# Servo motor for machine axes, 142 mm frame

**Who needs it and why**
- Builders of machine tools and handling machines. Their axes hold position against a load, creep smoothly and make fast rapid moves.

**Performance**
- 16 N m held at stall without a time limit; 48 N m peak.
- 6000 rpm top speed, for rapid moves. Most running is at or below 3000 rpm.
- No noticeable cogging at creep speed.
- Shaft load: 650 N across at mid-length of the shaft end and 125 N along it, for 20,000 hours at 3000 rpm.

**Must fit**
- Machine flange with the spigot and bolt circle of IEC 60072 FF165: spigot 130 j6 x 3.5 mm, four 11 mm holes on a 165 mm circle. The machine face is laid out for the 142 mm frame.
- Shaft end 24 k6 x 50 mm, shoulder in the flange plane, 8 mm keyway, M8 centre thread.
- Existing amplifier: 530 V, 16 A rms lasting, 78 A crest. It reads a two-pole resolver and one normally closed thermal contact.
- Existing cables: power through a Pg21 gland, signals on a 12-pin M23 plug, both leaving sideways.

**Size and mass**
- At most 460 mm long with the shaft, 165 mm wide and 235 mm high.
- At most 30 kg.

**Environment and service**
- 40 °C air, dust and water jets: IP65 with the cables fitted.
- Bolted to a cast machine frame. No air or coolant supply, and a fan would clog.
- Terminals and resolver can be reached with the motor on the machine.

**Volume and maker**
- 1,500 a year.
- The maker builds electric motors. Windings go in by hand, and cold pressing is limited to 0.1 mm of interference.

The designer's answer:

## Standing still is the hot case

At stall the motor makes 16 N m with no movement, and every watt leaves through the case. An induction motor would also heat its rotor, which loses heat mainly across the air gap of a sealed housing. I therefore use surface magnets on the rotor and keep all the copper in the stator, next to the outside wall.

The four sides of the body, 142 mm wide and 340 mm long, have 0.19 m². At 10 W/m²K, 100 W of copper loss warms them by about 52 K before fins or flange help. That sets the target for the winding.

## Six poles, and fourteen turns while the magnets are cold

Six poles need 300 Hz at 6000 rpm. Ten would need 500 Hz and raise eddy loss about 2.8 times. Four would need a yoke of 15 mm instead of 10, taking a third of the 15 mm slot depth.

The stack is 171.5 mm long with a 72 mm bore. With about 1.0 T at the crest of the gap field's fundamental wave, a pole carries 2/π x 1.0 x 37 x 171.5 mm² = 4.0 mWb. Nine coils in 18 slots give three coils a phase, 42 turns in series at 14 a coil. At 1000 rpm that makes 4.44 x 50 x 42 x 0.0040 x 0.955 = 35.6 V a phase, or 87 V peak between lines. Torque is 3 x 35.6 / 104.7 = 1.02 N m an ampere.

- 14 turns: 15.7 A at 16 N m, and 523 V at 6000 rpm. Both fit the amplifier while the magnets are cold.
- 15 turns: 560 V at 6000 rpm, over the 530 V supply.
- 13 turns: 16.9 A at stall, over the 16 A limit.

Five 1.0 mm strands carry 15.7 A at 4 A/mm². With about 0.5 m a turn, the hot winding loses about 100 W. A 120 mm stack would need 5.7 A/mm² and lose about 1.6 times as much from a shorter body.

## Taking out the cogging

Eighteen slots and six poles cog every 20 degrees. The magnets lie in five rings, each turned 4 degrees on the last, so the steps cover one slot pitch. Skewing the stator instead would twist every slot that is wound by hand.

One rotor sheet serves all five steps. It has three pairs of key notches and can be turned over. Its six ribs place the magnets. At 6000 rpm the magnets pull outward with 0.8 kg x 33 mm x 628² = 10.4 kN in all, which puts 19 MPa into the 0.5 mm glass band. The band leaves a 0.5 mm running gap. Brass end plates do not short the magnets' flux, and their twelve M6 threads take balancing screws.

## Holding steel inside hot aluminium

An aluminium housing outgrows the 125 mm steel stack by 0.0014 mm a kelvin. The 0.1 mm allowed for cold pressing would be gone after 71 K. I use 0.25 mm and drop the stator into a housing heated to 190 °C, with 0.25 mm to spare, or 0.17 mm in the tightest pair. At 130 °C it still grips by 0.09 mm. The slackest pair keeps only 0.02 mm, yet by estimate holds nearly 400 N m against the 48 N m peak.

Shrinking distorts the housing ends, so both 130 mm registers are bored afterwards, true to the stator. With H7/h6 fits the rotor can lie at most 0.033 mm off centre because of a register.

The housing is extruded 6063-T6. A casting drawn lengthwise at 1 degree would add 3.8 mm to each face of a 220 mm fin. The extrusion keeps fins at 2.5 mm, and its 5 mm corner ports are already the tapping size for M6. The price is that the fins run lengthwise, across the rising air when the motor lies flat.

## Reaching the flange bolts

The 11 mm holes lie 82.5 mm from the axis, where a full-width housing would bury the bolt heads. The front shield therefore has a 132 mm neck between flange and back plate. About 38 mm is free in front of the shield's own bolt heads, enough to insert an M10 x 30. The front bearing lies inside the neck and the end turns reach into it, so little of its length is wasted.

## Shaft and bearings

The bearing centres are at 23 and 281.5 mm behind the flange face. The 650 N acts 25 mm ahead of it, so the front bearing carries 650 x 306.5 / 258.5 = 771 N, or about 800 N with its share of the rotor. Preload and thrust add 250 N along the shaft. Taken severely, the equivalent load is 0.56 x 800 + 2 x 250 = 950 N. A 6206 rated at 19.5 kN then lasts about 48,000 hours at 3000 rpm.

The front bearing locates the shaft, so heat hardly moves the coupling. A steel cap clamps its outer ring. The rear 6205 slides against a 125 N wave spring, and an O-ring keeps it from creeping in its warm seat.

The shaft is 42CrMo4. Counted as the 20 mm round that the drive keyway leaves, it sees about 31 MPa at 48 N m. The 650 N adds 21 MPa of bending, which makes about 57 MPa together. Tripled for the notches, that is 170 MPa, against a fatigue strength of about 400 MPa when quenched and tempered. The model doesn't yet call for that treatment, nor for a hardened track under the lip seal, where the shaft runs at 7.9 m/s; both must be added before release.

## Water, leads and the way in

Both shields and the rear cover have spigots with equal O-rings, squeezed 20 percent. The resolver sits outside the rear bearing. Four screws release the cover, which slides out under the terminal box with 4 mm to spare, and two threads push it off its O-ring.

A box with a level rim would either be too low for the gland or wall in the terminals. Its joint slopes 18 degrees: the connector wall is 51 mm high and the terminal side about 20 mm, so a spanner reaches the studs. Soft gaskets are squeezed from 2 to 1.3 mm while the metal faces meet. Lugs and plugs pass through the shield's window and the passage, so no lead is cut in service.

## Tools that 1,500 motors can carry

Shields, cover, box and lid are A356 gravity die castings with 1 to 2 degrees of draft, machined mainly on fits, joints and holes. One progressive die makes both laminations, 735,000 of each a year; the 65 mm rotor sheet comes out of the stator's 72 mm bore. Shaft and end plates are turned. Bearings, seals, resolver, magnets and connectors are bought.

## Order of assembly

1. Bond, line, wind, wedge, tape and impregnate the stator. Three 155 °C switches in series sit on the end turns, one for each phase.
2. Shrink the housing on, then finish its registers and front face.
3. Press the core on the shaft, glue and band the magnets, magnetise and balance.
4. Fit the bearings, clamp the rotor into the front shield, press in the seal and guide the rotor into the stator.
5. Fit the rear shield and the resolver. Direct current locks the rotor on a pole while the resolver is set to zero.
6. Fit the box, connect the leads, then close cover and lid.

## Check against the brief

- **16 N m at stall:** missed with hot magnets. Cold, it takes 15.7 A by calculation, only 2 percent under the limit. At about 90 °C, 70 K warmer, the magnets lose 70 x 0.11 = 7.7 percent of their flux, and 16 N m takes 17.0 A. Before release the 14-turn coils in the model below must get 15 turns, which brings that to 15.9 A. With the same wire it also cuts the copper loss from about 117 W to 110 W, still a tenth more than with cold magnets. Whether the extra turn goes into the slots by hand, and the torque with hot magnets, are to be tested. If the rotor stops where one phase is at its crest, that phase carries 22 A and two thirds of the loss; its temperature in 40 °C air is to be tested too.
- **48 N m peak:** with hot magnets, 51 A rms is 72 A crest, or 67 A with 15 turns, within 78 A. Saturation is to be tested.
- **6000 rpm:** 523 of 530 V by calculation, with little load. Magnet tolerance can use up that 1.3 percent, so the top speed is to be tested. The fifteenth turn makes it 560 V with cold magnets, so the amplifier must then weaken the field near top speed. Before release the buyer must say whether it can; if not, 16 N m hot and 6000 rpm cold cannot both be had. By estimate, 16 N m runs out before 6000 rpm and 48 N m before 5000. More speed margin would break the current limit, so this stays open until the buyer says what torque the rapid moves need.
- **Long running at 6000 rpm:** losses of about 340 W rely on the machine frame taking heat through the flange. To be tested.
- **Cogging:** to be tested.
- **Shaft load and life:** met for bearing fatigue, 48,000 hours against 20,000; grease life is to be tested.
- **Flange, shaft, feedback and cable interfaces:** met: spigot 130 j6 x 3.5 mm, four 11 mm holes on 165 mm; shaft 24 k6 x 50 mm, 8 mm keyway, M8; two-pole resolver, one thermal circuit; Pg21 and 12-pin M23 facing sideways. The amplifier's voltage and current are judged above.
- **Size:** met, 410 x 146 x 208 mm within 460 x 165 x 235 mm. The box, not the cover, sets the rear end.
- **Mass:** met, 26 kg of 30 kg.
- **IP65:** to be tested, and valid only with gland and plug fitted. Two lid corners have no screw and rely on the soft gasket; if they leak, they must get screws too.
- **Service on the machine:** met for terminals and resolver.
- **Volume:** the tools suit 1,500 a year; the hours for 13,500 hand-wound coils are to be worked out before release.
- **Pressing limit:** met; the tightest core on the shaft has 0.095 mm of the 0.1 mm, and the stator is shrunk in hot.

design.py (build123d, millimetres) builds the pieces and their assembly, and ends with product, the parts list, where each made piece names the folder of its shop programs. Its other words: bodies: what moves as one, the first standing still; joins: how the copies of a body hold; joints: a tree, each at 0 in the pose drawn; cables: drawn only; order: each copy with the way it comes from, and how far; show: about six seconds of the product at work; stands: false if it is held, hung or bolted down; mounted: what a wall, door or bench holds; in_place: wound, tied or threaded where it sits; carries: the load of its use; yearly: how many are made in a year; spec: the ratings, loads, sizes and flows of such a product; drives: what moves each axis; tools: tool points with their payload; tolerances: datums, sizes and fits that matter, by piece. Part 1 of 3:

FILE: design.py
"""Brushless servo motor, 142 mm frame: six poles, 16 N m at stall, 6000 rpm, resolver and terminal box."""

from functools import cache
from math import copysign, cos, degrees, radians, sin, tan

from build123d import *


# Round pieces are built along their own z, with y up. A station (_AT) is measured back from the flange face.
FRAME = 142
HALF = FRAME / 2
DRAFT = 1
CORE_DRAFT = 2
LEAD_IN = 0.5
EDGE_BREAK = 0.4  # on cut edges that a hand meets

# Flange: IEC 60072 FF165
FLANGE_T, FLANGE_CORNER = 9.5, 11
SPIGOT_D, SPIGOT_H, SPIGOT_J6 = 130, 3.5, [-0.011, 0.014]
MOUNT_CIRCLE, MOUNT_HOLE = 165, 11
RECESS_D, RECESS_FLOOR_D, RECESS_DEPTH = 69, 66, 5

# Front shield
NECK_D, NECK_FILLET, RIB_T = 132, 1.5, 5
PLATE_AT, HOUSING_AT = 52, 61
CORNER_D = 168
BOLT_CIRCLE, BOLT_HOLE = 154, 6.6
BOLT_SEAT_FROM = 47
ROOM_D, ROOM_FLOOR_AT = 121, 8
FRONT_HUB_D, CAST_FILLET = 76, 3
INNER_RIBS, INNER_RIB_H = 4, 20
SEAL_BORE_D, SEAL_D = 25, 35
SEAL_W, SEAL_STOP_D = 7, 32
SEAL_AT = RECESS_DEPTH - SPIGOT_H

# Front bearing: 6206. It locates the shaft: a cap clamps its outer ring, and a spiral ring in a DIN 471 groove backs its inner ring
FRONT_BORE, FRONT_D, FRONT_W = 30, 62, 16
FRONT_RACES = (40.3, 52, 9.5)  # outside of the inner ring, bore of the outer ring, ball
FRONT_BEARING_AT, FRONT_ABUTMENT_D, RELIEF_W = 15, 55, 3
CAP_D, CAP_T, CAP_CIRCLE, CAP_BOSS_D, CAP_THREAD_L, CAP_NIP = 94, 3, 82, 13, 11, 0.15
CAP_AT = FRONT_BEARING_AT + FRONT_W
FRONT_HUB_END_AT = CAP_AT - CAP_NIP
SNAP_T, SNAP_GROOVE_D, SNAP_GROOVE_W, SNAP_WALL = 1.45, 28.6, 1.6, 3

# Rear bearing: 6205. It slides against a wave spring, and an O-ring 52 x 2 keeps it from creeping in its warm seat
BEARING_BORE, BEARING_D, BEARING_W = 25, 52, 15
REAR_RACES = (34.4, 44.4, 7.9)
REAR_BEARING_AT, ABUTMENT_D, HUB_D = 274, 45, 66
CREEP_GROOVE_AT, CREEP_GROOVE_D = 280, 55.4
SPRING_ROOM, SPRING_FREE, SPRING_T, SPRING_D, SPRING_BORE, SPRING_WAVES, SPRING_BITE = 3, 4.5, 0.6, 51, 42, 3, 0.3

# Registers of both shields and the cover, each with an O-ring 126 x 2
REGISTER_D, REGISTER_L, REGISTER_DEPTH = 130, 8, 8.5
SHIELD_PLAY, COVER_PLAY = 0.01, 0.1  # the shields centre the rotor, on 130 H7/h6
ORING_BORE, ORING_CORD, ORING_GROOVE_D, ORING_GROOVE_W, ORING_FROM_FACE = 126, 2, 126.8, 2.8, 2.5
DOWEL_D, DOWEL_L, DOWEL_IN, DOWEL_CIRCLE, DOWEL_ANGLE, DOWEL_HOLE, DOWEL_HOLE_DEPTH = 3, 10, 6, 139, 45, 3.3, 5.5

# Housing
HOUSING_L, HOUSING_HALF, HOUSING_CORNER_D = 220, 70.5, 167
BARREL_D, SHOULDER_D, LAND_W, LAND_HALF = 139, 148, 15, 70
FIN_T, FIN_EDGE = 2.5, 0.8
FINS = (19.5, 32, 44)
PLATE_RIB = (23, 32)
CORNER_RIB_W = 14
EXTRUDED_BORE, PORT_D, PORT_THREAD_L = 122, 5, 20
REAR_AT = HOUSING_AT + HOUSING_L

# Rear shield and cover
REAR_L, REAR_CORNER_D = 49, 169
COVER_AT = REAR_AT + REAR_L
COVER_L, COVER_CORNER_D, COVER_EDGE = 10, 170, 1.5
COVER_WALL = 4.5
WEB_AT, WEB_T, REAR_HUB_AT, REAR_HUB_D, REAR_HUB_BORE = 286, 7, 272, 70, 30
REAR_SCREW_SEAT, REAR_SCREW_BORE = 12, 10.5
WINDOW_W, WINDOW_H, WINDOW_Y = 40, 13, 47
COVER_SCREWS = (122, 78)
JACK_THREADS = [(39, 61), (-39, -61)]  # M5, to push the cover off its O-ring
COVER_SCREW_BORE, COVER_SCREW_SINK, M5_HOLE, M5_THREAD_L = 10, 5.5, 5.5, 11.5
PAD_HALF = 70

# Resolver, size 21
RESOLVER_AT, RESOLVER_D, RESOLVER_L, RESOLVER_BORE, RESOLVER_ROTOR_D = 298, 52.4, 26, 12.7, 32
RESOLVER_SEAT, RESOLVER_PLAY, RESOLVER_LIP, RESOLVER_GROOVE_D, RESOLVER_GROOVE_W = 4, 0.04, 6, 48, 3
CLAMP_CIRCLE, CLAMP_D, CLAMP_T, CLAMP_HEEL_FROM, CLAMP_THREAD_L = 61, 12, 2.8, 2.5, 7
CLAMP_ANGLES = (30, 150, 270)
RESOLVER_KEY, RESOLVER_KEY_L, RESOLVER_KEY_SINK, RESOLVER_KEY_AT = 3, 16, 1.8, 310  # DIN 6885 A
CLAMP_AT = RESOLVER_AT + RESOLVER_SEAT

# Stator
STACK_AT, SHEET, LAMINATIONS = 74, 0.35, 490
STACK_L = SHEET * LAMINATIONS
STACK_END_AT = STACK_AT + STACK_L
# Shrink fit: the housing outgrows the stack by 0.0014 a kelvin, so at 130 C it still grips by 0.09; cold, its wall bears 125 MPa.
STATOR_D, STATOR_FIT, STATOR_BORE, STATOR_LIMITS = 125, 0.25, 72, [-0.055, 0.055]
NOTCH, NOTCH_ANGLE = 4, 270
SLOTS, TOOTH_W, SLOT_MOUTH, SLOT_FROM, SLOT_TO, SLOT_CORNER = 18, 6, 2.5, 37.5, 52.5, 2.5
SLOT_PITCH = 360 / SLOTS
LINER_T, LIP_CORNER, CUFF, WEDGE_W, WEDGE_T = 0.25, 0.5, 3, 6.2, 1
COILS, COIL_SPAN = 9, 3 * SLOT_PITCH
COIL_PITCH = 360 / COILS
# Legs and end turns have 100 mm2 or more for their 55 mm2 of copper.
END_TURN_IN, END_TURN_PASS, END_TURN_OUT = 39.2, 48.2, 58
END_TURN_H, END_TURN_CORNER, END_TURN_FROM, END_TURN_TO, END_TURN_GAP = 12, 3, 6, 30, 0.9
END_TURN_ANGLES, PASS_HALF_ANGLE = range(-8, 71, 3), 10
LEG_IN, LEG_FROM, SHORT_LEG, LONG_LEG = 39.6, 8, (12.5, 9), (7.7, 14)
TAPE_BORE, TAPE_T, TAPE_W, TAPE_FROM, RESIN = 116.8, 0.25, 25, 5, 0.05
THERMAL_SWITCH, SWITCH_COILS, SWITCH_ANGLE, SWITCH_R = (9, 13, 4.5), (3, 4, 5), 59, 52.5

# Rotor
POLES, MAGNET_RINGS, MAGNET_L, MAGNET_ARC, MAGNET_STEP, GLUE = 6, 5, 34, 52, 4, 0.05
POLE_PITCH = 360 / POLES
CORE_D, MAGNET_D, BAND_T, POLE_RIB_W, POLE_RIB_H = 63, 70, 0.5, 4.2, 1
CORE_SEAT_D, CORE_FIT, KEY, KEY_SINK, KEY_PLAY, KEY_ROOM = 32, 0.06, 5, 3, 0.1, 0.3
CORE_BORE_LIMITS = [-0.035, 0.035]
BALANCE_CIRCLE, BALANCE_HOLES, BALANCE_THREAD = 52, 12, 6
END_PLATE_T, COLLAR_D, SHANK_D, STUB_SHOULDER_D = 6, 36, 31, 18
CORE_RING_T, CORE_RING_WALL, CORE_GROOVE_D, CORE_GROOVE_W, CORE_SEAT_BEYOND = 1.45, 3.25, 30.3, 1.6, 4.5
NUT_THREAD, NUT_PITCH, NUT_RELIEF_D, NUT_RELIEF_W, SHAFT_END_AT = 12, 1, 10.4, 2, 333
BEARING_FIT = 0.01

# Shaft end: IEC 60072, 24 k6 x 50, with a DIN 6885 keyway and a DIN 332 D centre hole
SHAFT_D, SHAFT_FIT, SHAFT_L, SHAFT_CHAMFER = 24, 0.01, 50, 1
SHAFT_K6 = [0.002 - SHAFT_FIT, 0.015 - SHAFT_FIT]
SHOULDER_BREAK, KEYWAY_BREAK = 0.2, 0.3
KEYWAY_W, KEYWAY_DEPTH, KEYWAY_L, KEYWAY_ANGLE = 8, 4, 46, 187
CENTRE_THREAD, CENTRE_THREAD_L, CENTRE_DRILL, CENTRE_DRILL_L, CENTRE_MOUTH = 8, 19, 6.8, 25, 9

# Terminal box, built upright about the middle of its underside, with the connector wall toward +x
BOX, BOX_H, BOX_CORNER, BOX_AT = 100, 51, 2, 310
JOINT_H, JOINT_SLOPE = 36, 18
CONNECTOR_H, CONNECTOR_WALL = 25, 8
BOX_WALL, BOX_FLOOR, BOX_FILLET, CONNECTOR_STOCK = 4.5, 5, 1.5, 2
GLAND_Y, GLAND_THREAD, GLAND_PITCH = -18, 28.3, 1.588  # Pg21, DIN 40430, 16 threads an inch
SOCKET_Y, SOCKET_HOLE, SOCKET_SCREWS, SOCKET_THREAD_L = 27, 20, 19.8, 5  # M23 flange receptacle
FOOT, FOOT_CORNER, FOOT_H, FOOT_Y, FOOT_SCREWS = (82, 46), 9, 5, -5, (58, 22)
FOOT_GROOVE, FOOT_GROOVE_CORNER, FOOT_GROOVE_W, FOOT_GASKET_W = (73, 37), 5, 4, 3.4
PASSAGE, PASSAGE_CORNER, PASSAGE_DEPTH = (36, 20), 6, 15
GROMMET_T, GROMMET_SEAT, GROMMET_RIM, GROMMET_PLAY = 3, 2.5, 3, 0.3
PHASE_D, PHASE_HOLES = 3.5, (-13.5, -7, -0.5)
RESOLVER_LEAD_D, RESOLVER_HOLE, SWITCH_WIRE_D, SWITCH_HOLE = 5, 13, 1.5, 6
GASKET_T, GASKET_GAP = 2, 1.3  # as cut, and as squeezed between faces that meet metal to metal
BOX_Z = HALF + PAD_HALF + FOOT_H
LID_TOP, LID_TO_X, LID_FLANGE, LID_INSET, LID_LEDGE, LID_EDGE = 62, 47, 4, 0.8, 2, 1.8
LID_SCREWS = [(-44.5, 44.5), (41.5, -44.5)]
SCALLOP_R, SCALLOP_OUT, SEAT_R, SEAT_RISE = 8, 2, 9.5, 1.5
SCALLOPS = [(x + copysign(SCALLOP_OUT, x), y + copysign(SCALLOP_OUT, y)) for x, y in LID_SCREWS]
LID_WALL, LID_PAD_R, POST_R, POST_SPOT_D = 3.5, 7, 11.5, 6
LID_PEGS, PEG_D, PEG_L, PEG_LEAD_IN, PEG_BOSS_R = [(-41.5, -41.5), (37.7, 42)], 6, 3, 0.8, 5.5
BOARD_X, BOARD_SEAT, BOARD_SCREWS, BOSS_D, BOSS_THREAD_L = -32, 15, 64, 11, 9.5
BOARD, BOARD_FOOT_T, M4_HOLE = (18, 74, 10), 5, 4.5
STUD_PITCH, STUD_L, STUD_COLLAR, STUD_ROOT, LUG_L, LUG_T, LUG_BARREL_D = 16, 14, 2, 7, 15, 1, 5.6
GUARD_T, GUARD_H, GUARD_FRONT, GUARD_SLOT, GUARD_PLAY, BARB, BARB_L, BARB_AT = 1, 29, 19, 7, 0.2, 0.5, 10, 7
EARTH = (24, -33)
HEADER_AT, HEADER, HEADER_SCREWS = (5, 34), (34, 11, 10), 42
POLE_W, PLUG_T, PLUG_H, PLUG_IN, PLUG_PLAY, PLUG_KEY = 3.5, 7, 15, 7, 0.1, 1
RESOLVER_PLUG, THERMAL_PLUG = (6, -4.5), (2, 11.5)  # poles, and place along the header
LID_GASKET, LID_GASKET_W, LID_GASKET_CORNER, LID_GASKET_POST, LID_GASKET_NOTCH = (96.4, 99.4), 4.5, 3, 24, 7.4
SOCKET_FLANGE, SOCKET_FLANGE_T, SOCKET_NECK_AT, SOCKET_L, SOCKET_D, SOCKET_BORE, SOCKET_BACK = 25, 3, 8, 25, 23, 19, 12
SOCKET_INSERT_AT, SOCKET_PINS, SOCKET_GASKET_T, SOCKET_GAP = 14, [(6, 9), (2.3, 3)], 1, 0.8

# Rating plate and warning label
RATING, RATING_T, RATING_AT, RATING_PINS, PIN_D, PIN_L = (80, 56), 0.6, 110, (72, 51), 2, 5
LABEL, LABEL_T, LABEL_AT, LABEL_DROP = 44, 0.2, 304, 2

# Washers: bore, outside, thickness
WASHER_M6, WASHER_M5, LOCK_WASHER, LOCK_WASHER_M5 = (6.4, 12, 1.6), (5.3, 10, 1), (13, 20.5, 1), (5.3, 10, 0.6)
NUT_M5_H = 4.7

UP = (Align.CENTER, Align.CENTER, Align.MIN)
DOWN = (Align.CENTER, Align.CENTER, Align.MAX)


def slope(angle):
    return tan(radians(angle))


def polar(radius, angle):
    return radius * cos(radians(angle)), radius * sin(radians(angle))


def corners(circle):
    return [polar(circle / 2, 45 + 90 * k) for k in range(4)]


def grid(size, centre=(0, 0)):
    return [(centre[0] + i * size[0] / 2, centre[1] + j * size[1] / 2) for i, j in ((1, 1), (-1, 1), (-1, -1), (1, -1))]


def half_section(points, rounds=()):
    """The section of a turned shape from (radius, z) points; rounds gives (index, radius) of rounded corners."""
    with BuildSketch(Plane.XZ) as section:
        Polygon(*points, align=None)
        for index, radius in rounds:
            fillet(section.vertices().sort_by_distance((*points[index], 0))[0], radius)
    return section.sketch


def rounded_polygon(points):
    """A face from (x, y, radius of the corner) points."""
    with BuildSketch() as outline:
        Polygon(*[point[:2] for point in points], align=None)
        for x, y, radius in points:
            fillet(outline.vertices().sort_by_distance((x, y, 0))[0], radius)
    return outline.sketch


def grown(size, corner, by):
    """Width, height and corner radius of a rounded rectangle that is that much larger all round."""
    return size[0] + 2 * by, size[1] + 2 * by, corner + by


def creases(part):
    """The edges at which two faces meet at an angle."""
    normals = {}
    for face in part.faces():
        for edge in face.edges():
            normals.setdefault(edge, []).append(face.normal_at(edge @ 0.5))
    return ShapeList(edge for edge, pair in normals.items() if pair[0].get_angle(pair[-1]) > 15)


def tapered_body(corner_d, length, top_stock=0):
    """An eight-sided casting that narrows toward the rear by its draft."""
    with BuildPart() as body:
        with BuildSketch():
            with Locations((0, top_stock / 2)):
                Rectangle(FRAME, FRAME + top_stock)
        extrude(amount=length, taper=DRAFT)
        Cone(corner_d / 2, corner_d / 2 - length * slope(DRAFT), length, align=UP, mode=Mode.INTERSECT)
    return body.part


def register(face, way, play=SHIELD_PLAY):
    """(radius, z) points of a spigot with its O-ring groove, from its face to its tip."""
    r, groove = (REGISTER_D - play) / 2, ORING_GROOVE_D / 2
    steps = [(r, 0), (r, ORING_FROM_FACE), (groove, ORING_FROM_FACE), (groove, ORING_FROM_FACE + ORING_GROOVE_W),
             (r, ORING_FROM_FACE + ORING_GROOVE_W), (r, REGISTER_L - LEAD_IN), (r - LEAD_IN, REGISTER_L)]
    return [(radius, face + way * z) for radius, z in steps]


def register_bore(face, way):
    """(radius, z) points of the bore that takes a spigot, with a 30 degree lead-in for the O-ring."""
    r = REGISTER_D / 2
    return [(r + slope(30), face), (r, face + way), (r, face + way * REGISTER_DEPTH)]


# ---------------------------------------------------------------- castings and housing

def split_square():
    """The frame's square, its sides drafted both ways from the die's parting."""
    x = HALF - HALF * slope(DRAFT)
    with BuildSketch() as outline:
        Polygon((HALF, 0), (x, HALF), (-x, HALF), (-HALF, 0), (-x, -HALF), (x, -HALF), align=None)
    return outline.sketch


def waist_pocket(seat_draft):
    """One of the four pockets between flange, neck, ribs and back plate; the bolt's seat is flat."""
    far = FRAME * 0.7
    with BuildPart() as pocket:
        with BuildSketch() as section:
            Polygon((RIB_T / 2 + HALF * slope(CORE_DRAFT), RIB_T / 2), (far, RIB_T / 2), (far, far),
                    (RIB_T / 2 + (HALF - far) * slope(CORE_DRAFT), far), align=None)
            Circle(NECK_D / 2, mode=Mode.SUBTRACT)
            fillet(section.vertices().filter_by(lambda v: v.X < HALF and v.Y < HALF), NECK_FILLET + 0.5)
        extrude(amount=HOUSING_AT)
        with BuildSketch(Plane.YZ):
            seat = PLATE_AT - (BOLT_CIRCLE * sin(radians(45)) / 2 - BOLT_SEAT_FROM) * slope(seat_draft)
            Polygon((0, FLANGE_T), (FRAME, FLANGE_T - FRAME * slope(DRAFT)), (FRAME, seat + (FRAME - BOLT_SEAT_FROM) * slope(seat_draft)),
                    (BOLT_SEAT_FROM, seat), (0, seat - BOLT_SEAT_FROM * slope(DRAFT)), align=None)
        extrude(amount=FRAME, mode=Mode.INTERSECT)
        roots = pocket.edges().filter_by(lambda e: e.bounding_box().size.Z < 2 and max(e.center().X, e.center().Y) < far - 1)
        fillet(roots.filter_by(lambda e: abs(e.center().Y - BOLT_SEAT_FROM) > 0.01), NECK_FILLET)
    return pocket.part


def front_shield_skin(seat_draft=0):
    """Flange, ribbed neck and back plate as the two die halves form them; the die parts on y = 0."""
    pocket = waist_pocket(seat_draft)
    with BuildPart() as skin:
        with BuildSketch():
            add(split_square())
            fillet(vertices().filter_by(lambda v: abs(v.Y) > 1), FLANGE_CORNER)
        extrude(amount=FLANGE_T)
        with BuildSketch():
            add(split_square())
            Circle(CORNER_D / 2, mode=Mode.INTERSECT)
        extrude(amount=HOUSING_AT)
        for half in (pocket, pocket.mirror(Plane.YZ)):
            add([half, half.mirror(Plane.XZ)], mode=Mode.SUBTRACT)
    return skin.part


def front_room(stock=0):
    """The cored room inside the front shield, round its bearing hub, ribs and the bosses for the cap's screws."""
    mouth, hub_end = HOUSING_AT + REGISTER_L, FRONT_HUB_END_AT + stock
    hub_r, lean = FRONT_HUB_D / 2 - stock * slope(CORE_DRAFT), (hub_end - ROOM_FLOOR_AT) * slope(CORE_DRAFT)
    wall_root = ROOM_D / 2 - (mouth - ROOM_FLOOR_AT) * slope(DRAFT)
    with BuildPart() as rib:
        with BuildSketch(Plane.YZ.offset(FRONT_HUB_D / 2 - 2)):
            with Locations((0, ROOM_FLOOR_AT - 1)):
                Trapezoid(RIB_T + 2, INNER_RIB_H + 1, 90 - CORE_DRAFT, align=(Align.CENTER, Align.MIN))
            fillet(vertices().group_by(Axis.Y)[-1], 2)
        extrude(amount=(ROOM_D - FRONT_HUB_D) / 2 + 3)
    with BuildPart() as room:
        revolve(half_section([(0, hub_end), (hub_r, hub_end), (hub_r + lean, ROOM_FLOOR_AT), (wall_root, ROOM_FLOOR_AT),
                              (ROOM_D / 2, mouth), (0, mouth)], [(2, CAST_FILLET), (3, CAST_FILLET)]), Axis.Z)
        with PolarLocations(0, INNER_RIBS, 45):
            add(rib.part, mode=Mode.SUBTRACT)
        with Locations(*[(*at, hub_end) for at in corners(CAP_CIRCLE)]):
            boss_r = CAP_BOSS_D / 2 - stock * slope(CORE_DRAFT)
            Cone(boss_r + lean, boss_r, hub_end - ROOM_FLOOR_AT, align=DOWN, mode=Mode.SUBTRACT)
        fillet(creases(room.part).filter_by(lambda e: e.center().Z < hub_end - 1), NECK_FILLET)
    return room.part


RECESS_SLOPE = (RECESS_D - RECESS_FLOOR_D) / 2 / RECESS_DEPTH
FRONT_FACE = [(SPIGOT_D / 2, 0), (SPIGOT_D / 2, LEAD_IN - SPIGOT_H), (SPIGOT_D / 2 - LEAD_IN, -SPIGOT_H), (RECESS_D / 2 + EDGE_BREAK, -SPIGOT_H),
              (RECESS_D / 2 - EDGE_BREAK * RECESS_SLOPE, EDGE_BREAK - SPIGOT_H), (RECESS_FLOOR_D / 2, SEAL_AT)]
SEAL_BORE = [(SEAL_D / 2 + 0.3, SEAL_AT), (SEAL_D / 2, SEAL_AT + LEAD_IN), (SEAL_D / 2, SEAL_AT + SEAL_W), (SEAL_STOP_D / 2, SEAL_AT + SEAL_W)]
FRONT_SEAT = [(FRONT_D / 2 + LEAD_IN, FRONT_HUB_END_AT), (FRONT_D / 2, FRONT_HUB_END_AT - LEAD_IN), (FRONT_D / 2, FRONT_BEARING_AT),
              (FRONT_ABUTMENT_D / 2, FRONT_BEARING_AT), (FRONT_ABUTMENT_D / 2, FRONT_BEARING_AT - RELIEF_W), (SEAL_STOP_D / 2, FRONT_BEARING_AT - RELIEF_W)]
DOWEL = polar(DOWEL_CIRCLE / 2, DOWEL_ANGLE)


def make_front_shield():
    with BuildPart() as shield:
        add(front_shield_skin())
        ends = shield.faces().sort_by(Axis.Z)
        chamfer(ends[0].edges() + ends[-1].edges(), EDGE_BREAK)
        revolve(half_section([(0, 0), *FRONT_FACE[:3], (0, -SPIGOT_H)]), Axis.Z)
        revolve(half_section([(0, -SPIGOT_H), *FRONT_FACE[3:], (0, SEAL_AT)]), Axis.Z, mode=Mode.SUBTRACT)
        revolve(half_section([(0, HOUSING_AT), *register(HOUSING_AT, 1), (0, HOUSING_AT + REGISTER_L)]), Axis.Z)
        add(front_room(), mode=Mode.SUBTRACT)
        revolve(half_section([(0, SEAL_AT), *SEAL_BORE, *FRONT_SEAT[::-1], (0, FRONT_HUB_END_AT)]), Axis.Z, mode=Mode.SUBTRACT)
        with Locations(*[(*at, FRONT_HUB_END_AT) for at in corners(CAP_CIRCLE)]):
            Cylinder(4 / 2, CAP_THREAD_L, align=DOWN, mode=Mode.SUBTRACT)
        with Locations(Plane.YX):
            with Locations(*corners(MOUNT_CIRCLE)):
                CounterSinkHole(MOUNT_HOLE / 2, MOUNT_HOLE / 2 + EDGE_BREAK, FLANGE_T, counter_sink_angle=90)
        with Locations(Plane.XY.offset(HOUSING_AT)):
            with Locations(*corners(BOLT_CIRCLE)):
                Hole(BOLT_HOLE / 2, HOUSING_AT - PLATE_AT + 1)
            with Locations(DOWEL):
                Cylinder(DOWEL_HOLE / 2, DOWEL_HOLE_DEPTH, align=DOWN, mode=Mode.SUBTRACT)
    return shield.part


def make_bearing_cap():
    """The outer ring stands proud of the hub, so the cap clamps it, with about 2 kN. Its screws lie outside the rotor, in reach of a long driver."""
    with BuildPart() as cap:
        with BuildSketch():
            Circle(CAP_D / 2)
            Circle(FRONT_ABUTMENT_D / 2, mode=Mode.SUBTRACT)
            with Locations(*corners(CAP_CIRCLE)):
                Circle(M4_HOLE / 2, mode=Mode.SUBTRACT)
        extrude(amount=CAP_T)
    return cap.part


@cache
def housing_profile():
    """The extruded section: a barrel with fins, plate ribs, corner ribs and four screw ports."""
    with BuildSketch() as profile:
        Circle(SHOULDER_D / 2)
        Rectangle(FRAME + 10, 2 * FINS[-1], mode=Mode.SUBTRACT)
        Rectangle(2 * FINS[-1], FRAME + 10, mode=Mode.SUBTRACT)
        Circle(BARREL_D / 2)
        for turn in (45, -45):
            Rectangle(2 * FRAME, CORNER_RIB_W, rotation=turn)
        for turn in (0, 90):
            Rectangle(2 * LAND_HALF, LAND_W, rotation=turn)
        with Locations(*[(side * x, 0) for x in FINS for side in (1, -1)]):
            Rectangle(FIN_T, 2 * HOUSING_HALF)
        with Locations(*[(0, side * y) for y in (FINS[0], FINS[-1]) for side in (1, -1)]):
            Rectangle(2 * HOUSING_HALF, FIN_T)
        with Locations(*[(0, side * sum(PLATE_RIB) / 2) for side in (1, -1)]):
            Rectangle(2 * HOUSING_HALF, PLATE_RIB[1] - PLATE_RIB[0])
        with BuildSketch(mode=Mode.INTERSECT):
            Circle(HOUSING_CORNER_D / 2)
            for turn in (0, 90):
                Rectangle(2 * HOUSING_HALF, 2 * FINS[-1] + FIN_T, rotation=turn)
        beside_lands = profile.vertices().filter_by(lambda v: min(abs(v.X), abs(v.Y)) > LAND_W)
        fillet(beside_lands, FIN_EDGE)
        Circle(EXTRUDED_BORE / 2, mode=Mode.SUBTRACT)
        with Locations(*corners(BOLT_CIRCLE)):
            Circle(PORT_D / 2, mode=Mode.SUBTRACT)
    return profile.sketch


STATOR_STOP = STACK_AT - HOUSING_AT
STATOR_SEAT = [*register_bore(HOUSING_L, -1), (STATOR_D / 2 + LEAD_IN, HOUSING_L - REGISTER_DEPTH),
               (STATOR_D / 2, HOUSING_L - REGISTER_DEPTH - 2 * LEAD_IN), (STATOR_D / 2, STATOR_STOP)]
RATING_HOLES = grid(RATING_PINS, (RATING_AT - HOUSING_AT, 0))


def make_housing():
    """Shrinking on the stator draws its ends out of size, so both registers are finished afterwards, true to the stator's bore."""
    with BuildPart() as housing:
        extrude(housing_profile(), HOUSING_L)
        revolve(half_section([(0, 0), *register_bore(0, 1), (0, REGISTER_DEPTH)]), Axis.Z, mode=Mode.SUBTRACT)
        revolve(half_section([(0, HOUSING_L), *STATOR_SEAT, (0, STATOR_STOP)]), Axis.Z, mode=Mode.SUBTRACT)
        for z, way in ((0, UP), (HOUSING_L, DOWN)):
            with Locations(*[(*at, z) for at in corners(BOLT_CIRCLE)]):
                Cylinder(6 / 2, PORT_THREAD_L, align=way, mode=Mode.SUBTRACT)
            with Locations((*DOWEL, z)):
                Cylinder(DOWEL_D / 2, DOWEL_IN + 1, align=way, mode=Mode.SUBTRACT)
        with Locations(*[Pos(-HOUSING_HALF, y, z) * Rot(Y=90) for z, y in RATING_HOLES]):
            Cylinder(PIN_D / 2, PIN_L, align=UP, mode=Mode.SUBTRACT)
    return housing.part


def rear(station):
    """A station in the rear shield's own coordinates."""
    return station - REAR_AT


def rear_rooms():
    """The cored rooms before and behind the rear shield's web."""
    web, hub, seat = rear(WEB_AT), rear(REAR_HUB_AT), rear(CLAMP_AT)
    lean = slope(CORE_DRAFT)
    ahead = half_section([(0, hub), (HUB_D / 2, hub), (HUB_D / 2 + (web - hub) * lean, web), (ROOM_D / 2 - (web - hub) * lean, web),
                          (ROOM_D / 2, hub), (ROOM_D / 2, hub - 1), (0, hub - 1)], [(2, CAST_FILLET), (3, CAST_FILLET)])
    floor = web + WEB_T
    behind = half_section([(0, seat), (REAR_HUB_D / 2, seat), (REAR_HUB_D / 2 + (seat - floor) * lean, floor),
                           (ROOM_D / 2 - (REAR_L - floor) * lean + 1, floor), (ROOM_D / 2 + 1, REAR_L), (0, REAR_L)], [(2, CAST_FILLET), (3, CAST_FILLET)])
    return ahead, behind


def lead_window():
    with BuildSketch(Plane.XY.offset(rear(WEB_AT))) as window:
        with Locations((0, WINDOW_Y)):
            SlotOverall(WINDOW_W, WINDOW_H)
    return window.sketch


SPRING_SEAT_AT = REAR_BEARING_AT + BEARING_W + SPRING_ROOM
REAR_SEAT = [(BEARING_D / 2 + LEAD_IN, rear(REAR_HUB_AT)), (BEARING_D / 2 + 0.01, rear(REAR_HUB_AT) + LEAD_IN),
             (BEARING_D / 2 + 0.01, rear(SPRING_SEAT_AT)), (REAR_HUB_BORE / 2, rear(SPRING_SEAT_AT))]
RESOLVER_RECESS = [(RESOLVER_D / 2 + LEAD_IN, rear(CLAMP_AT)), (RESOLVER_D / 2, rear(CLAMP_AT) - LEAD_IN),
                   (RESOLVER_D / 2, rear(RESOLVER_AT)), (ABUTMENT_D / 2, rear(RESOLVER_AT)),
                   (ABUTMENT_D / 2, rear(RESOLVER_AT) - 1), (REAR_HUB_BORE / 2, rear(RESOLVER_AT) - 1)]
CLAMP_SCREWS = [polar(CLAMP_CIRCLE / 2, angle) for angle in CLAMP_ANGLES]
PAD = Plane(origin=(0, PAD_HALF, rear(BOX_AT + FOOT_Y)), x_dir=(-1, 0, 0), z_dir=(0, 1, 0))


def make_rear_shield():
    with BuildPart() as shield:
        add(tapered_body(REAR_CORNER_D, REAR_L))
        revolve(half_section([(0, 0), *register(0, -1), (0, -REGISTER_L)]), Axis.Z)
        with Locations((0, 0, rear(REAR_HUB_AT))):
            Cylinder(HUB_D / 2 + 1, REGISTER_L, align=UP)
        for room in rear_rooms():
            revolve(room, Axis.Z, mode=Mode.SUBTRACT)
        extrude(lead_window(), WEB_T, taper=-CORE_DRAFT, mode=Mode.SUBTRACT)
        revolve(half_section([(0, rear(REAR_HUB_AT)), *REAR_SEAT, *RESOLVER_RECESS[::-1], (0, rear(CLAMP_AT))]), Axis.Z, mode=Mode.SUBTRACT)
        with Locations((0, 0, rear(CREEP_GROOVE_AT))):
            Cylinder(CREEP_GROOVE_D / 2, ORING_GROOVE_W, align=UP, mode=Mode.SUBTRACT)
        revolve(half_section([(0, REAR_L), *register_bore(REAR_L, -1), (0, REAR_L - REGISTER_DEPTH)]), Axis.Z, mode=Mode.SUBTRACT)
        with Locations(Plane.XY.offset(REAR_L)):
            with Locations(*corners(BOLT_CIRCLE)):
                CounterBoreHole(BOLT_HOLE / 2, REAR_SCREW_BORE / 2, REAR_L - REAR_SCREW_SEAT)
            with Locations(*grid(COVER_SCREWS)):
                Cylinder(5 / 2, M5_THREAD_L, align=DOWN, mode=Mode.SUBTRACT)
        with Locations(*[(*at, rear(CLAMP_AT)) for at in CLAMP_SCREWS]):
            Cylinder(3 / 2, CLAMP_THREAD_L, align=DOWN, mode=Mode.SUBTRACT)
        with Locations(DOWEL):
            Cylinder(DOWEL_HOLE / 2, DOWEL_HOLE_DEPTH, align=UP, mode=Mode.SUBTRACT)
        split(bisect_by=PAD, keep=Keep.BOTTOM)
        with BuildSketch(PAD):
            RectangleRounded(*PASSAGE, PASSAGE_CORNER)
        extrude(amount=-PASSAGE_DEPTH, mode=Mode.SUBTRACT)
        with BuildSketch(PAD):
            RectangleRounded(*grown(PASSAGE, PASSAGE_CORNER, GROMMET_RIM))
        extrude(amount=-GROMMET_SEAT, mode=Mode.SUBTRACT)
        with Locations(PAD):
            with Locations(*grid(FOOT_SCREWS)):
                Cylinder(5 / 2, M5_THREAD_L, align=DOWN, mode=Mode.SUBTRACT)
    return shield.part


def cover_room():
    floor = COVER_L - COVER_WALL
    return half_section([(0, floor), (ROOM_D / 2 - (floor + REGISTER_L) * slope(CORE_DRAFT), floor), (ROOM_D / 2, -REGISTER_L), (0, -REGISTER_L)],
                        [(1, CAST_FILLET)])


def cover_skin():
    with BuildPart() as skin:
        for z in (0, COVER_L):
            with BuildSketch(Plane.XY.offset(z)) as outline:
                shrink = z * slope(DRAFT)
                Rectangle(FRAME - 2 * shrink, FRAME - 2 * shrink)
                Circle(COVER_CORNER_D / 2 - shrink, mode=Mode.INTERSECT)
                fillet(outline.vertices(), CAST_FILLET - shrink)
        loft(ruled=True)
        fillet(skin.faces().sort_by(Axis.Z)[-1].edges(), COVER_EDGE)
    return skin.part


def make_rear_cover():
    with BuildPart() as cover:
        add(cover_skin())
        revolve(half_section([(0, 0), *register(0, -1, COVER_PLAY), (0, -REGISTER_L)]), Axis.Z)
        revolve(cover_room(), Axis.Z, mode=Mode.SUBTRACT)
        with Locations(*[(*at, COVER_L) for at in grid(COVER_SCREWS)]):
            CounterBoreHole(M5_HOLE / 2, COVER_SCREW_BORE / 2, COVER_SCREW_SINK)
        with Locations(*JACK_THREADS):
            Cylinder(5 / 2, COVER_L, align=UP, mode=Mode.SUBTRACT)
    return cover.part


# ---------------------------------------------------------------- stator

def slot_half_width(radius, inset=0.0):
    """Half a slot's width between parallel teeth."""
    return radius * slope(SLOT_PITCH / 2) - (TOOTH_W / 2 + inset) / cos(radians(SLOT_PITCH / 2))


def slot(start, inset=0.0, mouth_corner=0.0):
    """A slot along +x from that radius to its round-cornered bottom."""
    end = SLOT_TO - inset
    with BuildSketch() as outline:
        Polygon((start, -slot_half_width(start, inset)), (end, -slot_half_width(end, inset)),
                (end, slot_half_width(end, inset)), (start, slot_half_width(start, inset)), align=None)
        fillet(outline.vertices().group_by(Axis.X)[-1], SLOT_CORNER - inset)
        if mouth_corner:
            fillet(outline.vertices().group_by(Axis.X)[0], mouth_corner)
    return outline.sketch


def make_stator_lamination():
    """The notch clocks the sheets as they are stacked, and the stack in the fixture that lowers it into the housing."""
    with BuildPart() as lamination:
        with BuildSketch():
            Circle((STATOR_D + STATOR_FIT) / 2)
            Circle(STATOR_BORE / 2, mode=Mode.SUBTRACT)
            with PolarLocations(0, SLOTS):
                add(slot(SLOT_FROM), mode=Mode.SUBTRACT)
            with PolarLocations(STATOR_BORE / 2 + 1, SLOTS):
                Rectangle(4, SLOT_MOUTH, mode=Mode.SUBTRACT)
            with PolarLocations(STATOR_D / 2, 1, NOTCH_ANGLE):
                Rectangle(NOTCH, NOTCH, mode=Mode.SUBTRACT)
        extrude(amount=SHEET)
    return lamination.part


WEDGE_FROM = SLOT_FROM + LINER_T
COIL_FROM = WEDGE_FROM + WEDGE_T


def make_slot_liner():
    """Its lips turn in between the tooth tips and the wedge: 3 mm of path from copper to iron, as at the cuffs."""
    with BuildPart() as liner:
        with BuildSketch(Plane.XY.offset(-CUFF)):
            add(slot(SLOT_FROM, 0, LIP_CORNER))
            add(slot(WEDGE_FROM, LINER_T, LIP_CORNER - LINER_T), mode=Mode.SUBTRACT)
            with Locations((SLOT_FROM, 0)):
                Rectangle(4 * LINER_T, SLOT_MOUTH, mode=Mode.SUBTRACT)
        extrude(amount=STACK_L + 2 * CUFF)
    return liner.part


def make_slot_wedge():
    with BuildPart() as wedge:
        Box(WEDGE_T, WEDGE_W, STACK_L + 2 * CUFF, align=(Align.MIN, Align.CENTER, Align.MIN))
    return wedge.part


LEG_ROOT = CUFF + 0.2


def end_turn_span(angle):
    """Underside and top of an end turn over the stack; in one coil pitch it climbs clear of the next coil."""
    climb = END_TURN_FROM + (END_TURN_H + END_TURN_GAP) * (angle - SLOT_PITCH + PASS_HALF_ANGLE) / COIL_PITCH
    return max(climb, END_TURN_FROM), min(climb + END_TURN_H, END_TURN_TO)


def bundle(angle, wrap):
    """The section of an end turn at that angle, in a wrap of that thickness; it narrows where it passes outside its neighbour's long leg."""
    passing = sin(radians(90 * min(max((2.2 * PASS_HALF_ANGLE - abs(angle - SLOT_PITCH)) / (1.4 * PASS_HALF_ANGLE), 0), 1))) ** 2
    inner, (low, high) = END_TURN_IN + (END_TURN_PASS - END_TURN_IN) * passing, end_turn_span(angle)
    beyond = degrees(wrap / END_TURN_IN) * ((angle == END_TURN_ANGLES[-1]) - (angle == END_TURN_ANGLES[0]))
    with BuildSketch(Plane.XZ.rotated((0, 0, angle + beyond))) as section:
        with Locations(((inner + END_TURN_OUT) / 2, (low + high) / 2)):
            RectangleRounded(*grown((END_TURN_OUT - inner, high - low), min(END_TURN_CORNER, 0.4 * (high - low)), wrap))
    return section.sketch


@cache
def end_turn(wrap=0.0):
    with BuildPart() as arc:
        loft([bundle(angle, wrap) for angle in END_TURN_ANGLES])
    return arc.part


def coil_side():
    return slot(COIL_FROM, LINER_T, LIP_CORNER)


@cache
def coil_leg(angle, size, wrap=0.0):
    """Where a coil's side leaves its slot and rises into the end turn."""
    level = Plane.XY.rotated((0, 0, angle))
    with BuildPart() as leg:
        with BuildSketch(level.offset(LEG_ROOT)):
            add(coil_side())
        with BuildSketch(level.offset(LEG_FROM)):
            with Locations((LEG_IN + size[0] / 2, 0)):
                RectangleRounded(*grown(size, END_TURN_CORNER, wrap))
        loft(ruled=True)
        extrude(leg.faces().sort_by(Axis.Z)[-1], sum(end_turn_span(angle)) / 2 + 1 - LEG_FROM + wrap)
    return leg.part


COIL_LEGS = ((0, SHORT_LEG), (COIL_SPAN, LONG_LEG))


def make_coil():
    with BuildPart() as head:
        add(end_turn())
        add([coil_leg(*leg) for leg in COIL_LEGS])
    with BuildPart() as coil:
        with BuildSketch(Plane.XY.offset(-LEG_ROOT)):
            with PolarLocations(0, 2, angular_range=2 * COIL_SPAN):
                add(coil_side())
        extrude(amount=STACK_L + 2 * LEG_ROOT)
        with Locations((0, 0, STACK_L)):
            add(head.part)
        add(head.part.mirror(Plane.XY))
    return coil.part


@cache
def phase_tape():
    with BuildPart() as tape:
        add(end_turn(RESIN + TAPE_T))
        add(end_turn(RESIN), mode=Mode.SUBTRACT)
        add([coil_leg(*leg, 3 * RESIN) for leg in COIL_LEGS], mode=Mode.SUBTRACT)
    return tape.part


def make_rear_phase_tape():
    return phase_tape()


def make_front_phase_tape():
    with BuildPart() as tape:
        add(phase_tape())
        mirror(about=Plane.XY, mode=Mode.REPLACE)
    return tape.part


def make_thermal_switch():
    with BuildPart() as switch:
        with BuildSketch():
            SlotOverall(THERMAL_SWITCH[1], THERMAL_SWITCH[0], rotation=90)
        extrude(amount=THERMAL_SWITCH[2])
        fillet(switch.faces().sort_by(Axis.Z)[-1].edges(), 1.5)
    return switch.part


# ---------------------------------------------------------------- rotor

SEAT_FROM, CORE_RING_AT = STACK_AT - END_PLATE_T, STACK_END_AT + END_PLATE_T
SEAT_TO = CORE_RING_AT + CORE_SEAT_BEYOND
FRONT_JOURNAL_R, JOURNAL_R = (FRONT_BORE + BEARING_FIT) / 2, (BEARING_BORE + BEARING_FIT) / 2
TRACK_TO = SEAL_AT + SEAL_W + 1
CORE_SEAT_R = (CORE_SEAT_D + CORE_FIT) / 2
DRIVE_END_R = (SHAFT_D + SHAFT_FIT) / 2
STUB_R = (RESOLVER_BORE - 0.02) / 2
THREAD_AT = RESOLVER_AT + RESOLVER_L - 1
# The hub's shoulder lies in the flange's plane, ahead of the seal. The front bearing passes over the seal's track without touching it.
SHAFT_FRONT = [(DRIVE_END_R - SHAFT_CHAMFER, -SHAFT_L), (DRIVE_END_R, SHAFT_CHAMFER - SHAFT_L), (DRIVE_END_R, 0), (SEAL_BORE_D / 2 - SHOULDER_BREAK, 0),
               (SEAL_BORE_D / 2, SHOULDER_BREAK), (SEAL_BORE_D / 2, TRACK_TO), (FRONT_JOURNAL_R - LEAD_IN, TRACK_TO), (FRONT_JOURNAL_R, TRACK_TO + 2 * LEAD_IN),
               (FRONT_JOURNAL_R, CAP_AT), (COLLAR_D / 2, CAP_AT)]
SHAFT_REAR = [(NUT_THREAD / 2 - 0.8, SHAFT_END_AT), (NUT_THREAD / 2, SHAFT_END_AT - 0.8), (NUT_THREAD / 2, THREAD_AT - LEAD_IN), (STUB_R, THREAD_AT - 2 * LEAD_IN),
              (STUB_R, RESOLVER_AT), (STUB_SHOULDER_D / 2, RESOLVER_AT), (STUB_SHOULDER_D / 2, REAR_BEARING_AT + BEARING_W + 1.5),
              (JOURNAL_R - LEAD_IN, REAR_BEARING_AT + BEARING_W + 1.5), (JOURNAL_R, REAR_BEARING_AT + BEARING_W + 0.5), (JOURNAL_R, REAR_BEARING_AT),
              (SHANK_D / 2, REAR_BEARING_AT), (SHANK_D / 2, SEAT_TO + 1.5), (CORE_SEAT_R, SEAT_TO), (CORE_SEAT_R, SEAT_FROM), (COLLAR_D / 2, SEAT_FROM)]
SNAP_GROOVE_AT = FRONT_BEARING_AT - SNAP_GROOVE_W
KEY_FLOOR, KEY_L, KEY_ANGLES = CORE_SEAT_D / 2 - KEY_SINK, STACK_L - 0.5, (0, 180)
RESOLVER_KEY_FLOOR = RESOLVER_BORE / 2 - RESOLVER_KEY_SINK
CENTRE_CONE_L = CENTRE_MOUTH / 2 / slope(30)


def make_shaft():
    """The core's two keyways face each other, so that the shaft is in balance once the drive keyway is filled."""
    with BuildPart() as shaft:
        revolve(half_section([(0, -SHAFT_L), *SHAFT_FRONT, *SHAFT_REAR[::-1], (0, SHAFT_END_AT)]), Axis.Z)
        for at, width, root in ((SNAP_GROOVE_AT, SNAP_GROOVE_W, SNAP_GROOVE_D), (CORE_RING_AT, CORE_GROOVE_W, CORE_GROOVE_D),
                                (THREAD_AT - LEAD_IN, NUT_RELIEF_W, NUT_RELIEF_D)):
            with BuildSketch(Plane.XY.offset(at)):
                Circle(BEARING_BORE)
                Circle(root / 2, mode=Mode.SUBTRACT)
            extrude(amount=width, mode=Mode.SUBTRACT)
        with BuildSketch(Plane.YZ.offset(DRIVE_END_R - KEYWAY_DEPTH)):
            with Locations((0, -SHAFT_L)):
                SlotOverall(2 * KEYWAY_L, KEYWAY_W, rotation=90)
        extrude(amount=KEYWAY_DEPTH, mode=Mode.SUBTRACT)
        chamfer(shaft.edges(Select.LAST).filter_by(lambda e: e.center().X > DRIVE_END_R - SHAFT_CHAMFER and abs(e.center().Y) > 1), KEYWAY_BREAK)
        with BuildSketch(*[Plane.YZ.rotated((0, 0, angle)).offset(KEY_FLOOR) for angle in KEY_ANGLES]):
            with Locations((0, STACK_AT + STACK_L / 2)):
                SlotCenterToCenter(STACK_L, KEY, rotation=90)
        extrude(amount=KEY, mode=Mode.SUBTRACT)
        with BuildSketch(Plane.YZ.offset(RESOLVER_KEY_FLOOR)):
            with Locations((0, RESOLVER_KEY_AT)):
                SlotOverall(RESOLVER_KEY_L, RESOLVER_KEY, rotation=90)
        extrude(amount=RESOLVER_KEY, mode=Mode.SUBTRACT)
        with Locations((0, 0, -SHAFT_L)):
            Cylinder(CENTRE_THREAD / 2, CENTRE_THREAD_L, align=UP, mode=Mode.SUBTRACT)
            Cylinder(CENTRE_DRILL / 2, CENTRE_DRILL_L, align=UP, mode=Mode.SUBTRACT)
            Cone(CENTRE_MOUTH / 2, 0, CENTRE_CONE_L, align=UP, mode=Mode.SUBTRACT)
    return shaft.part


def make_rotor_key():
    """DIN 6880 key steel."""
    with BuildPart() as key:
        Box(KEY, KEY, KEY_L, align=(Align.MIN, Align.CENTER, Align.CENTER))
    return key.part


KEY_INDEX = POLE_PITCH + MAGNET_STEP
CORE_NOTCHES = [side + k * KEY_INDEX for side in KEY_ANGLES for k in range(MAGNET_RINGS // 2 + 1)]
CORE_NOTCH_TO = KEY_FLOOR + KEY + KEY_ROOM


def make_rotor_lamination():
    """Six ribs place the magnets. Three pairs of notches, with the sheet either way up, give the five packs their steps of skew."""
    with BuildPart() as lamination:
        with BuildSketch():
            Circle(CORE_D / 2)
            with PolarLocations(CORE_D / 2, POLES, POLE_PITCH / 2):
                Rectangle(2 * POLE_RIB_H, POLE_RIB_W)
            Circle(CORE_SEAT_D / 2, mode=Mode.SUBTRACT)
            for angle in CORE_NOTCHES:
                Rectangle(CORE_NOTCH_TO, KEY + KEY_PLAY, rotation=angle, align=(Align.MIN, Align.CENTER), mode=Mode.SUBTRACT)
        extrude(amount=SHEET)
    return lamination.part


BALANCE_PLACES = [polar(BALANCE_CIRCLE / 2, k * 360 / BALANCE_HOLES) for k in range(BALANCE_HOLES)]


def make_end_plate():
    """One of the two balancing planes: a set screw in its ring of threads corrects 22 g mm."""
    with BuildPart() as plate:
        Cylinder(MAGNET_D / 2, END_PLATE_T, align=UP)
        Cylinder(CORE_SEAT_D / 2, END_PLATE_T, align=UP, mode=Mode.SUBTRACT)
        chamfer(plate.edges().filter_by(GeomType.CIRCLE), LEAD_IN)
        with Locations(*BALANCE_PLACES):
            Cylinder(BALANCE_THREAD / 2, END_PLATE_T, align=UP, mode=Mode.SUBTRACT)
    return plate.part


MAGNET_PITCH = STACK_L / MAGNET_RINGS
MAGNET_INNER_R = CORE_D / 2 + GLUE


def make_magnet():
    """It is 0.3 shorter than its pack of laminations."""
    with BuildPart() as magnet:
        revolve(half_section([(MAGNET_INNER_R, 0), (MAGNET_D / 2, 0), (MAGNET_D / 2, MAGNET_L), (MAGNET_INNER_R, MAGNET_L)]), Axis.Z, MAGNET_ARC)
    return magnet.part


def ring(bore, outside, height):
    with BuildPart() as part:
        Cylinder(outside / 2, height, align=UP)
        Cylinder(bore / 2, height, align=UP, mode=Mode.SUBTRACT)
    return part.part


def make_band():
    return ring(MAGNET_D, MAGNET_D + 2 * BAND_T, STACK_L + END_PLATE_T)


def make_end_turn_tape():
    return ring(TAPE_BORE, TAPE_BORE + 2 * TAPE_T, TAPE_W)


# ---------------------------------------------------------------- terminal box

def joint_height(x):
    return JOINT_H + x * slope(JOINT_SLOPE)


def joint_plane(lift=0.0):
    """The sloping face between box and lid, or a face that much above it."""
    return Plane(origin=(0, 0, JOINT_H), x_dir=(cos(radians(JOINT_SLOPE)), 0, sin(radians(JOINT_SLOPE))),
                 z_dir=(-sin(radians(JOINT_SLOPE)), 0, cos(radians(JOINT_SLOPE)))).offset(lift)

def plan(x0, x1, half_y, corner, z=0.0, notch=0.0):
    """A rectangle at height z with round corners; notch first scallops it round the lid screws."""
    with BuildSketch(Plane.XY.offset(z)) as outline:
        with Locations(((x0 + x1) / 2, 0)):
            Rectangle(x1 - x0, 2 * half_y)
        if notch:
            with Locations(*[Location(at, 0 if at[0] > 0 else 180) for at in SCALLOPS]):
                Circle(notch, mode=Mode.SUBTRACT)
        fillet(outline.vertices().filter_by(lambda v: min(abs(v.X - x0), abs(v.X - x1), abs(abs(v.Y) - half_y)) < 0.01), corner)
    return outline.sketch


def box_skin(top=BOX_H, foot=FOOT_H):
    """The outside of the box, widest at its rim, with its foot."""
    low, high = BOX / 2 - BOX_H * slope(DRAFT), BOX / 2 + (top - BOX_H) * slope(DRAFT)
    with BuildPart() as skin:
        loft([plan(-low, low + CONNECTOR_STOCK, low, BOX_CORNER), plan(-high, high + CONNECTOR_STOCK, high, BOX_CORNER, top)], ruled=True)
        with BuildSketch():
            with Locations((0, FOOT_Y)):
                RectangleRounded(*FOOT, FOOT_CORNER)
        extrude(amount=-foot, taper=CORE_DRAFT)
        fillet(skin.faces().filter_by(Plane.XY).sort_by(Axis.Z)[1].inner_wires()[0].edges(), BOX_FILLET)
    return skin.part


def box_room(top=BOX_H, stock=0):
    """The cored room in the box, round its corner posts and bosses."""
    def level(z):
        lean = (BOX_H - z) * slope(DRAFT)
        return plan(-BOX / 2 + BOX_WALL + lean, BOX / 2 - CONNECTOR_WALL - lean, BOX / 2 - BOX_WALL - lean, CAST_FILLET, z, POST_R + lean)
    with BuildPart() as room:
        loft([level(BOX_FLOOR), level(top)], ruled=True)
        fillet(room.faces().sort_by(Axis.Z)[0].edges(), BOX_FILLET)
        with Locations(*[(*at, BOX_FLOOR) for at, _ in BOSS_THREADS]):
            height = BOARD_SEAT - BOX_FLOOR
            Cone(BOSS_D / 2 + height * slope(CORE_DRAFT), BOSS_D / 2 - stock * slope(CORE_DRAFT), height + stock, align=UP, mode=Mode.SUBTRACT)
    return room.part


def box_passage(beyond=0):
    """The cored way for the leads, through floor and foot."""
    with BuildPart() as passage:
        with BuildSketch(Plane.XY.offset(BOX_FLOOR)):
            with Locations((0, FOOT_Y)):
                RectangleRounded(PASSAGE[0] + 1, PASSAGE[1] + 1, PASSAGE_CORNER)
        extrude(amount=-BOX_FLOOR - FOOT_H - beyond, taper=CORE_DRAFT)
    return passage.part


BOARD_BOSSES = [(BOARD_X, side * BOARD_SCREWS / 2) for side in (-1, 1)]
HEADER_BOSSES = [(HEADER_AT[0] + side * HEADER_SCREWS / 2, HEADER_AT[1]) for side in (-1, 1)]
BOSS_THREADS = [*[(at, 4) for at in BOARD_BOSSES + HEADER_BOSSES], (EARTH, 5)]
CONNECTOR_X = BOX / 2
CONNECTOR_FACE = Plane(origin=(CONNECTOR_X, 0, CONNECTOR_H), x_dir=(0, 1, 0), z_dir=(1, 0, 0))


def foot_ring(width):
    with BuildSketch() as outline:
        RectangleRounded(*grown(FOOT_GROOVE, FOOT_GROOVE_CORNER, width / 2))
        RectangleRounded(*grown(FOOT_GROOVE, FOOT_GROOVE_CORNER, -width / 2), mode=Mode.SUBTRACT)
    return outline.sketch


def post_top(x):
    """The floor of the spot face round a lid screw's hole."""
    return joint_height(x - POST_SPOT_D / 2) - 0.3


def make_box_base():
    """The tops of its bosses are faced and kept free of paint; the earth terminal seats on one."""
    with BuildPart() as base:
        add(box_skin())
        add(box_room(), mode=Mode.SUBTRACT)
        split(bisect_by=joint_plane(), keep=Keep.BOTTOM)
        split(bisect_by=CONNECTOR_FACE, keep=Keep.BOTTOM)
        add(box_passage(), mode=Mode.SUBTRACT)
        with BuildSketch(Plane((0, FOOT_Y, -FOOT_H))):
            add(foot_ring(FOOT_GROOVE_W))
        extrude(amount=GASKET_GAP, mode=Mode.SUBTRACT)
        with Locations(*[(*at, BOX_FLOOR) for at in grid(FOOT_SCREWS, (0, FOOT_Y))]):
            Cylinder(M5_HOLE / 2, FOOT_H + BOX_FLOOR, align=DOWN, mode=Mode.SUBTRACT)
        with Locations(*[(x, y, post_top(x)) for x, y in LID_SCREWS]):
            Cylinder(POST_SPOT_D / 2, POST_SPOT_D, align=UP, mode=Mode.SUBTRACT)
            Cylinder(5 / 2, M5_THREAD_L, align=DOWN, mode=Mode.SUBTRACT)
        for at, thread in BOSS_THREADS:
            with Locations((*at, BOARD_SEAT)):
                Cylinder(thread / 2, BOSS_THREAD_L, align=DOWN, mode=Mode.SUBTRACT)
        with Locations(CONNECTOR_FACE):
            for y, d in ((GLAND_Y, GLAND_THREAD), (SOCKET_Y, SOCKET_HOLE)):
                with Locations((y, 0)):
                    Cylinder(d / 2, CONNECTOR_WALL + 1, align=DOWN, mode=Mode.SUBTRACT)
            with Locations(*grid((SOCKET_SCREWS, SOCKET_SCREWS), (SOCKET_Y, 0))):
                Cylinder(2.5 / 2, SOCKET_THREAD_L, align=DOWN, mode=Mode.SUBTRACT)
    return base.part


def lid_seat(x):
    """The height of the seat under a lid screw's head."""
    return round(joint_height(x) + (GASKET_GAP + LID_FLANGE) / cos(radians(JOINT_SLOPE)) + SEAT_RISE)


def lid_level(z, inset, corner, notch=0, ledge=LID_LEDGE):
    """The lid's plan at height z, that far inside its rim and a ledge on three sides, narrowing upward by the draft."""
    lean = (z - JOINT_H) * slope(DRAFT)
    return plan(-BOX / 2 + inset + ledge + lean, LID_TO_X - inset - lean, BOX / 2 - inset - ledge - lean, corner, z, notch and notch + lean)


def lid_skin():
    """The outside of the lid, running on below its joint: a rim, two screw seats, and a crown that is scalloped round them."""
    with BuildPart() as crown:
        loft([lid_level(z, LID_INSET, LID_EDGE + 0.2, SCALLOP_R) for z in (0, LID_TOP)], ruled=True)
        fillet(crown.faces().sort_by(Axis.Z)[-1].edges(), LID_EDGE)
    with BuildPart() as rim:
        with Locations(joint_plane(GASKET_GAP + LID_FLANGE)):
            Box(2 * BOX, 2 * BOX, BOX, align=DOWN)
        for (x, y), scallop in zip(LID_SCREWS, SCALLOPS):
            with Locations((*scallop, lid_seat(x))):
                Cone(SEAT_R + 2 * LID_FLANGE * slope(CORE_DRAFT), SEAT_R, 2 * LID_FLANGE, align=DOWN)
    with BuildPart() as skin:
        loft([lid_level(z, 0.2, BOX_CORNER + 0.5, ledge=0) for z in (0, LID_TOP)], ruled=True)
        add(rim.part, mode=Mode.INTERSECT)
        add(crown.part)
    return skin.part


def peg_boss(x, y):
    """The column in a plain corner of the lid, out of whose end a peg is milled."""
    foot = joint_height(x) - 3 * PEG_L
    with BuildPart() as boss:
        with Locations((x + PEG_L * slope(JOINT_SLOPE) / 2, y, foot)):
            Cone(PEG_BOSS_R, PEG_BOSS_R + (LID_TOP - foot) * slope(CORE_DRAFT), LID_TOP - foot, rotation=(0, 0, 0 if x > 0 else 180), align=UP)
    return boss.part


def lid_room():
    with BuildPart() as room:
        loft([lid_level(z, LID_INSET + LID_WALL, CAST_FILLET) for z in (0, LID_TOP - LID_WALL)], ruled=True)
        with Locations(*SCALLOPS):
            Cone(SCALLOP_R + LID_WALL - JOINT_H * slope(DRAFT), SCALLOP_R + LID_WALL + (LID_TOP - JOINT_H) * slope(DRAFT), LID_TOP, align=UP, mode=Mode.SUBTRACT)
        fillet(room.faces().sort_by(Axis.Z)[-1].edges(), BOX_FILLET)
        add([peg_boss(*at) for at in LID_PEGS], mode=Mode.SUBTRACT)
    return room.part


def on_slope(x):
    return x / cos(radians(JOINT_SLOPE))


LID_PADS = [(on_slope(x), y) for x, y in SCALLOPS]
PEG_PLACES = [(on_slope(x), y) for x, y in LID_PEGS]


def make_box_lid():
    """It stands on a pad round each screw, and a peg in each plain corner locates it in the box; the rest of its rim is set back for the gasket."""
    with BuildPart() as lid:
        add(lid_skin())
        add(lid_room(), mode=Mode.SUBTRACT)
        split(bisect_by=joint_plane(), keep=Keep.TOP)
        with BuildSketch(joint_plane()):
            Rectangle(2 * BOX, 2 * BOX)
            with Locations(*LID_PADS):
                Circle(LID_PAD_R, mode=Mode.SUBTRACT)
        extrude(amount=GASKET_GAP, mode=Mode.SUBTRACT)
        with Locations(joint_plane()):
            with Locations(*PEG_PLACES):
                add(turned([(0, -PEG_L), (PEG_D / 2 - PEG_LEAD_IN, -PEG_L), (PEG_D / 2, PEG_LEAD_IN - PEG_L), (PEG_D / 2, GASKET_GAP + 1), (0, GASKET_GAP + 1)]))
        with Locations(*[(x, y, lid_seat(x)) for x, y in LID_SCREWS]):
            Cylinder(M5_HOLE / 2, 3 * LID_FLANGE, align=DOWN, mode=Mode.SUBTRACT)
    return lid.part


LID_GASKET_SIZE = (on_slope(LID_GASKET[0]), LID_GASKET[1])
LID_GASKET_CENTRE = (on_slope(LID_TO_X - BOX / 2) / 2, 0)
LID_GASKET_OPENING = [(*at, radius) for at, radius in zip(grid([side - 2 * LID_GASKET_W for side in LID_GASKET_SIZE], LID_GASKET_CENTRE),
                                                          2 * (LID_GASKET_CORNER, LID_GASKET_POST))]
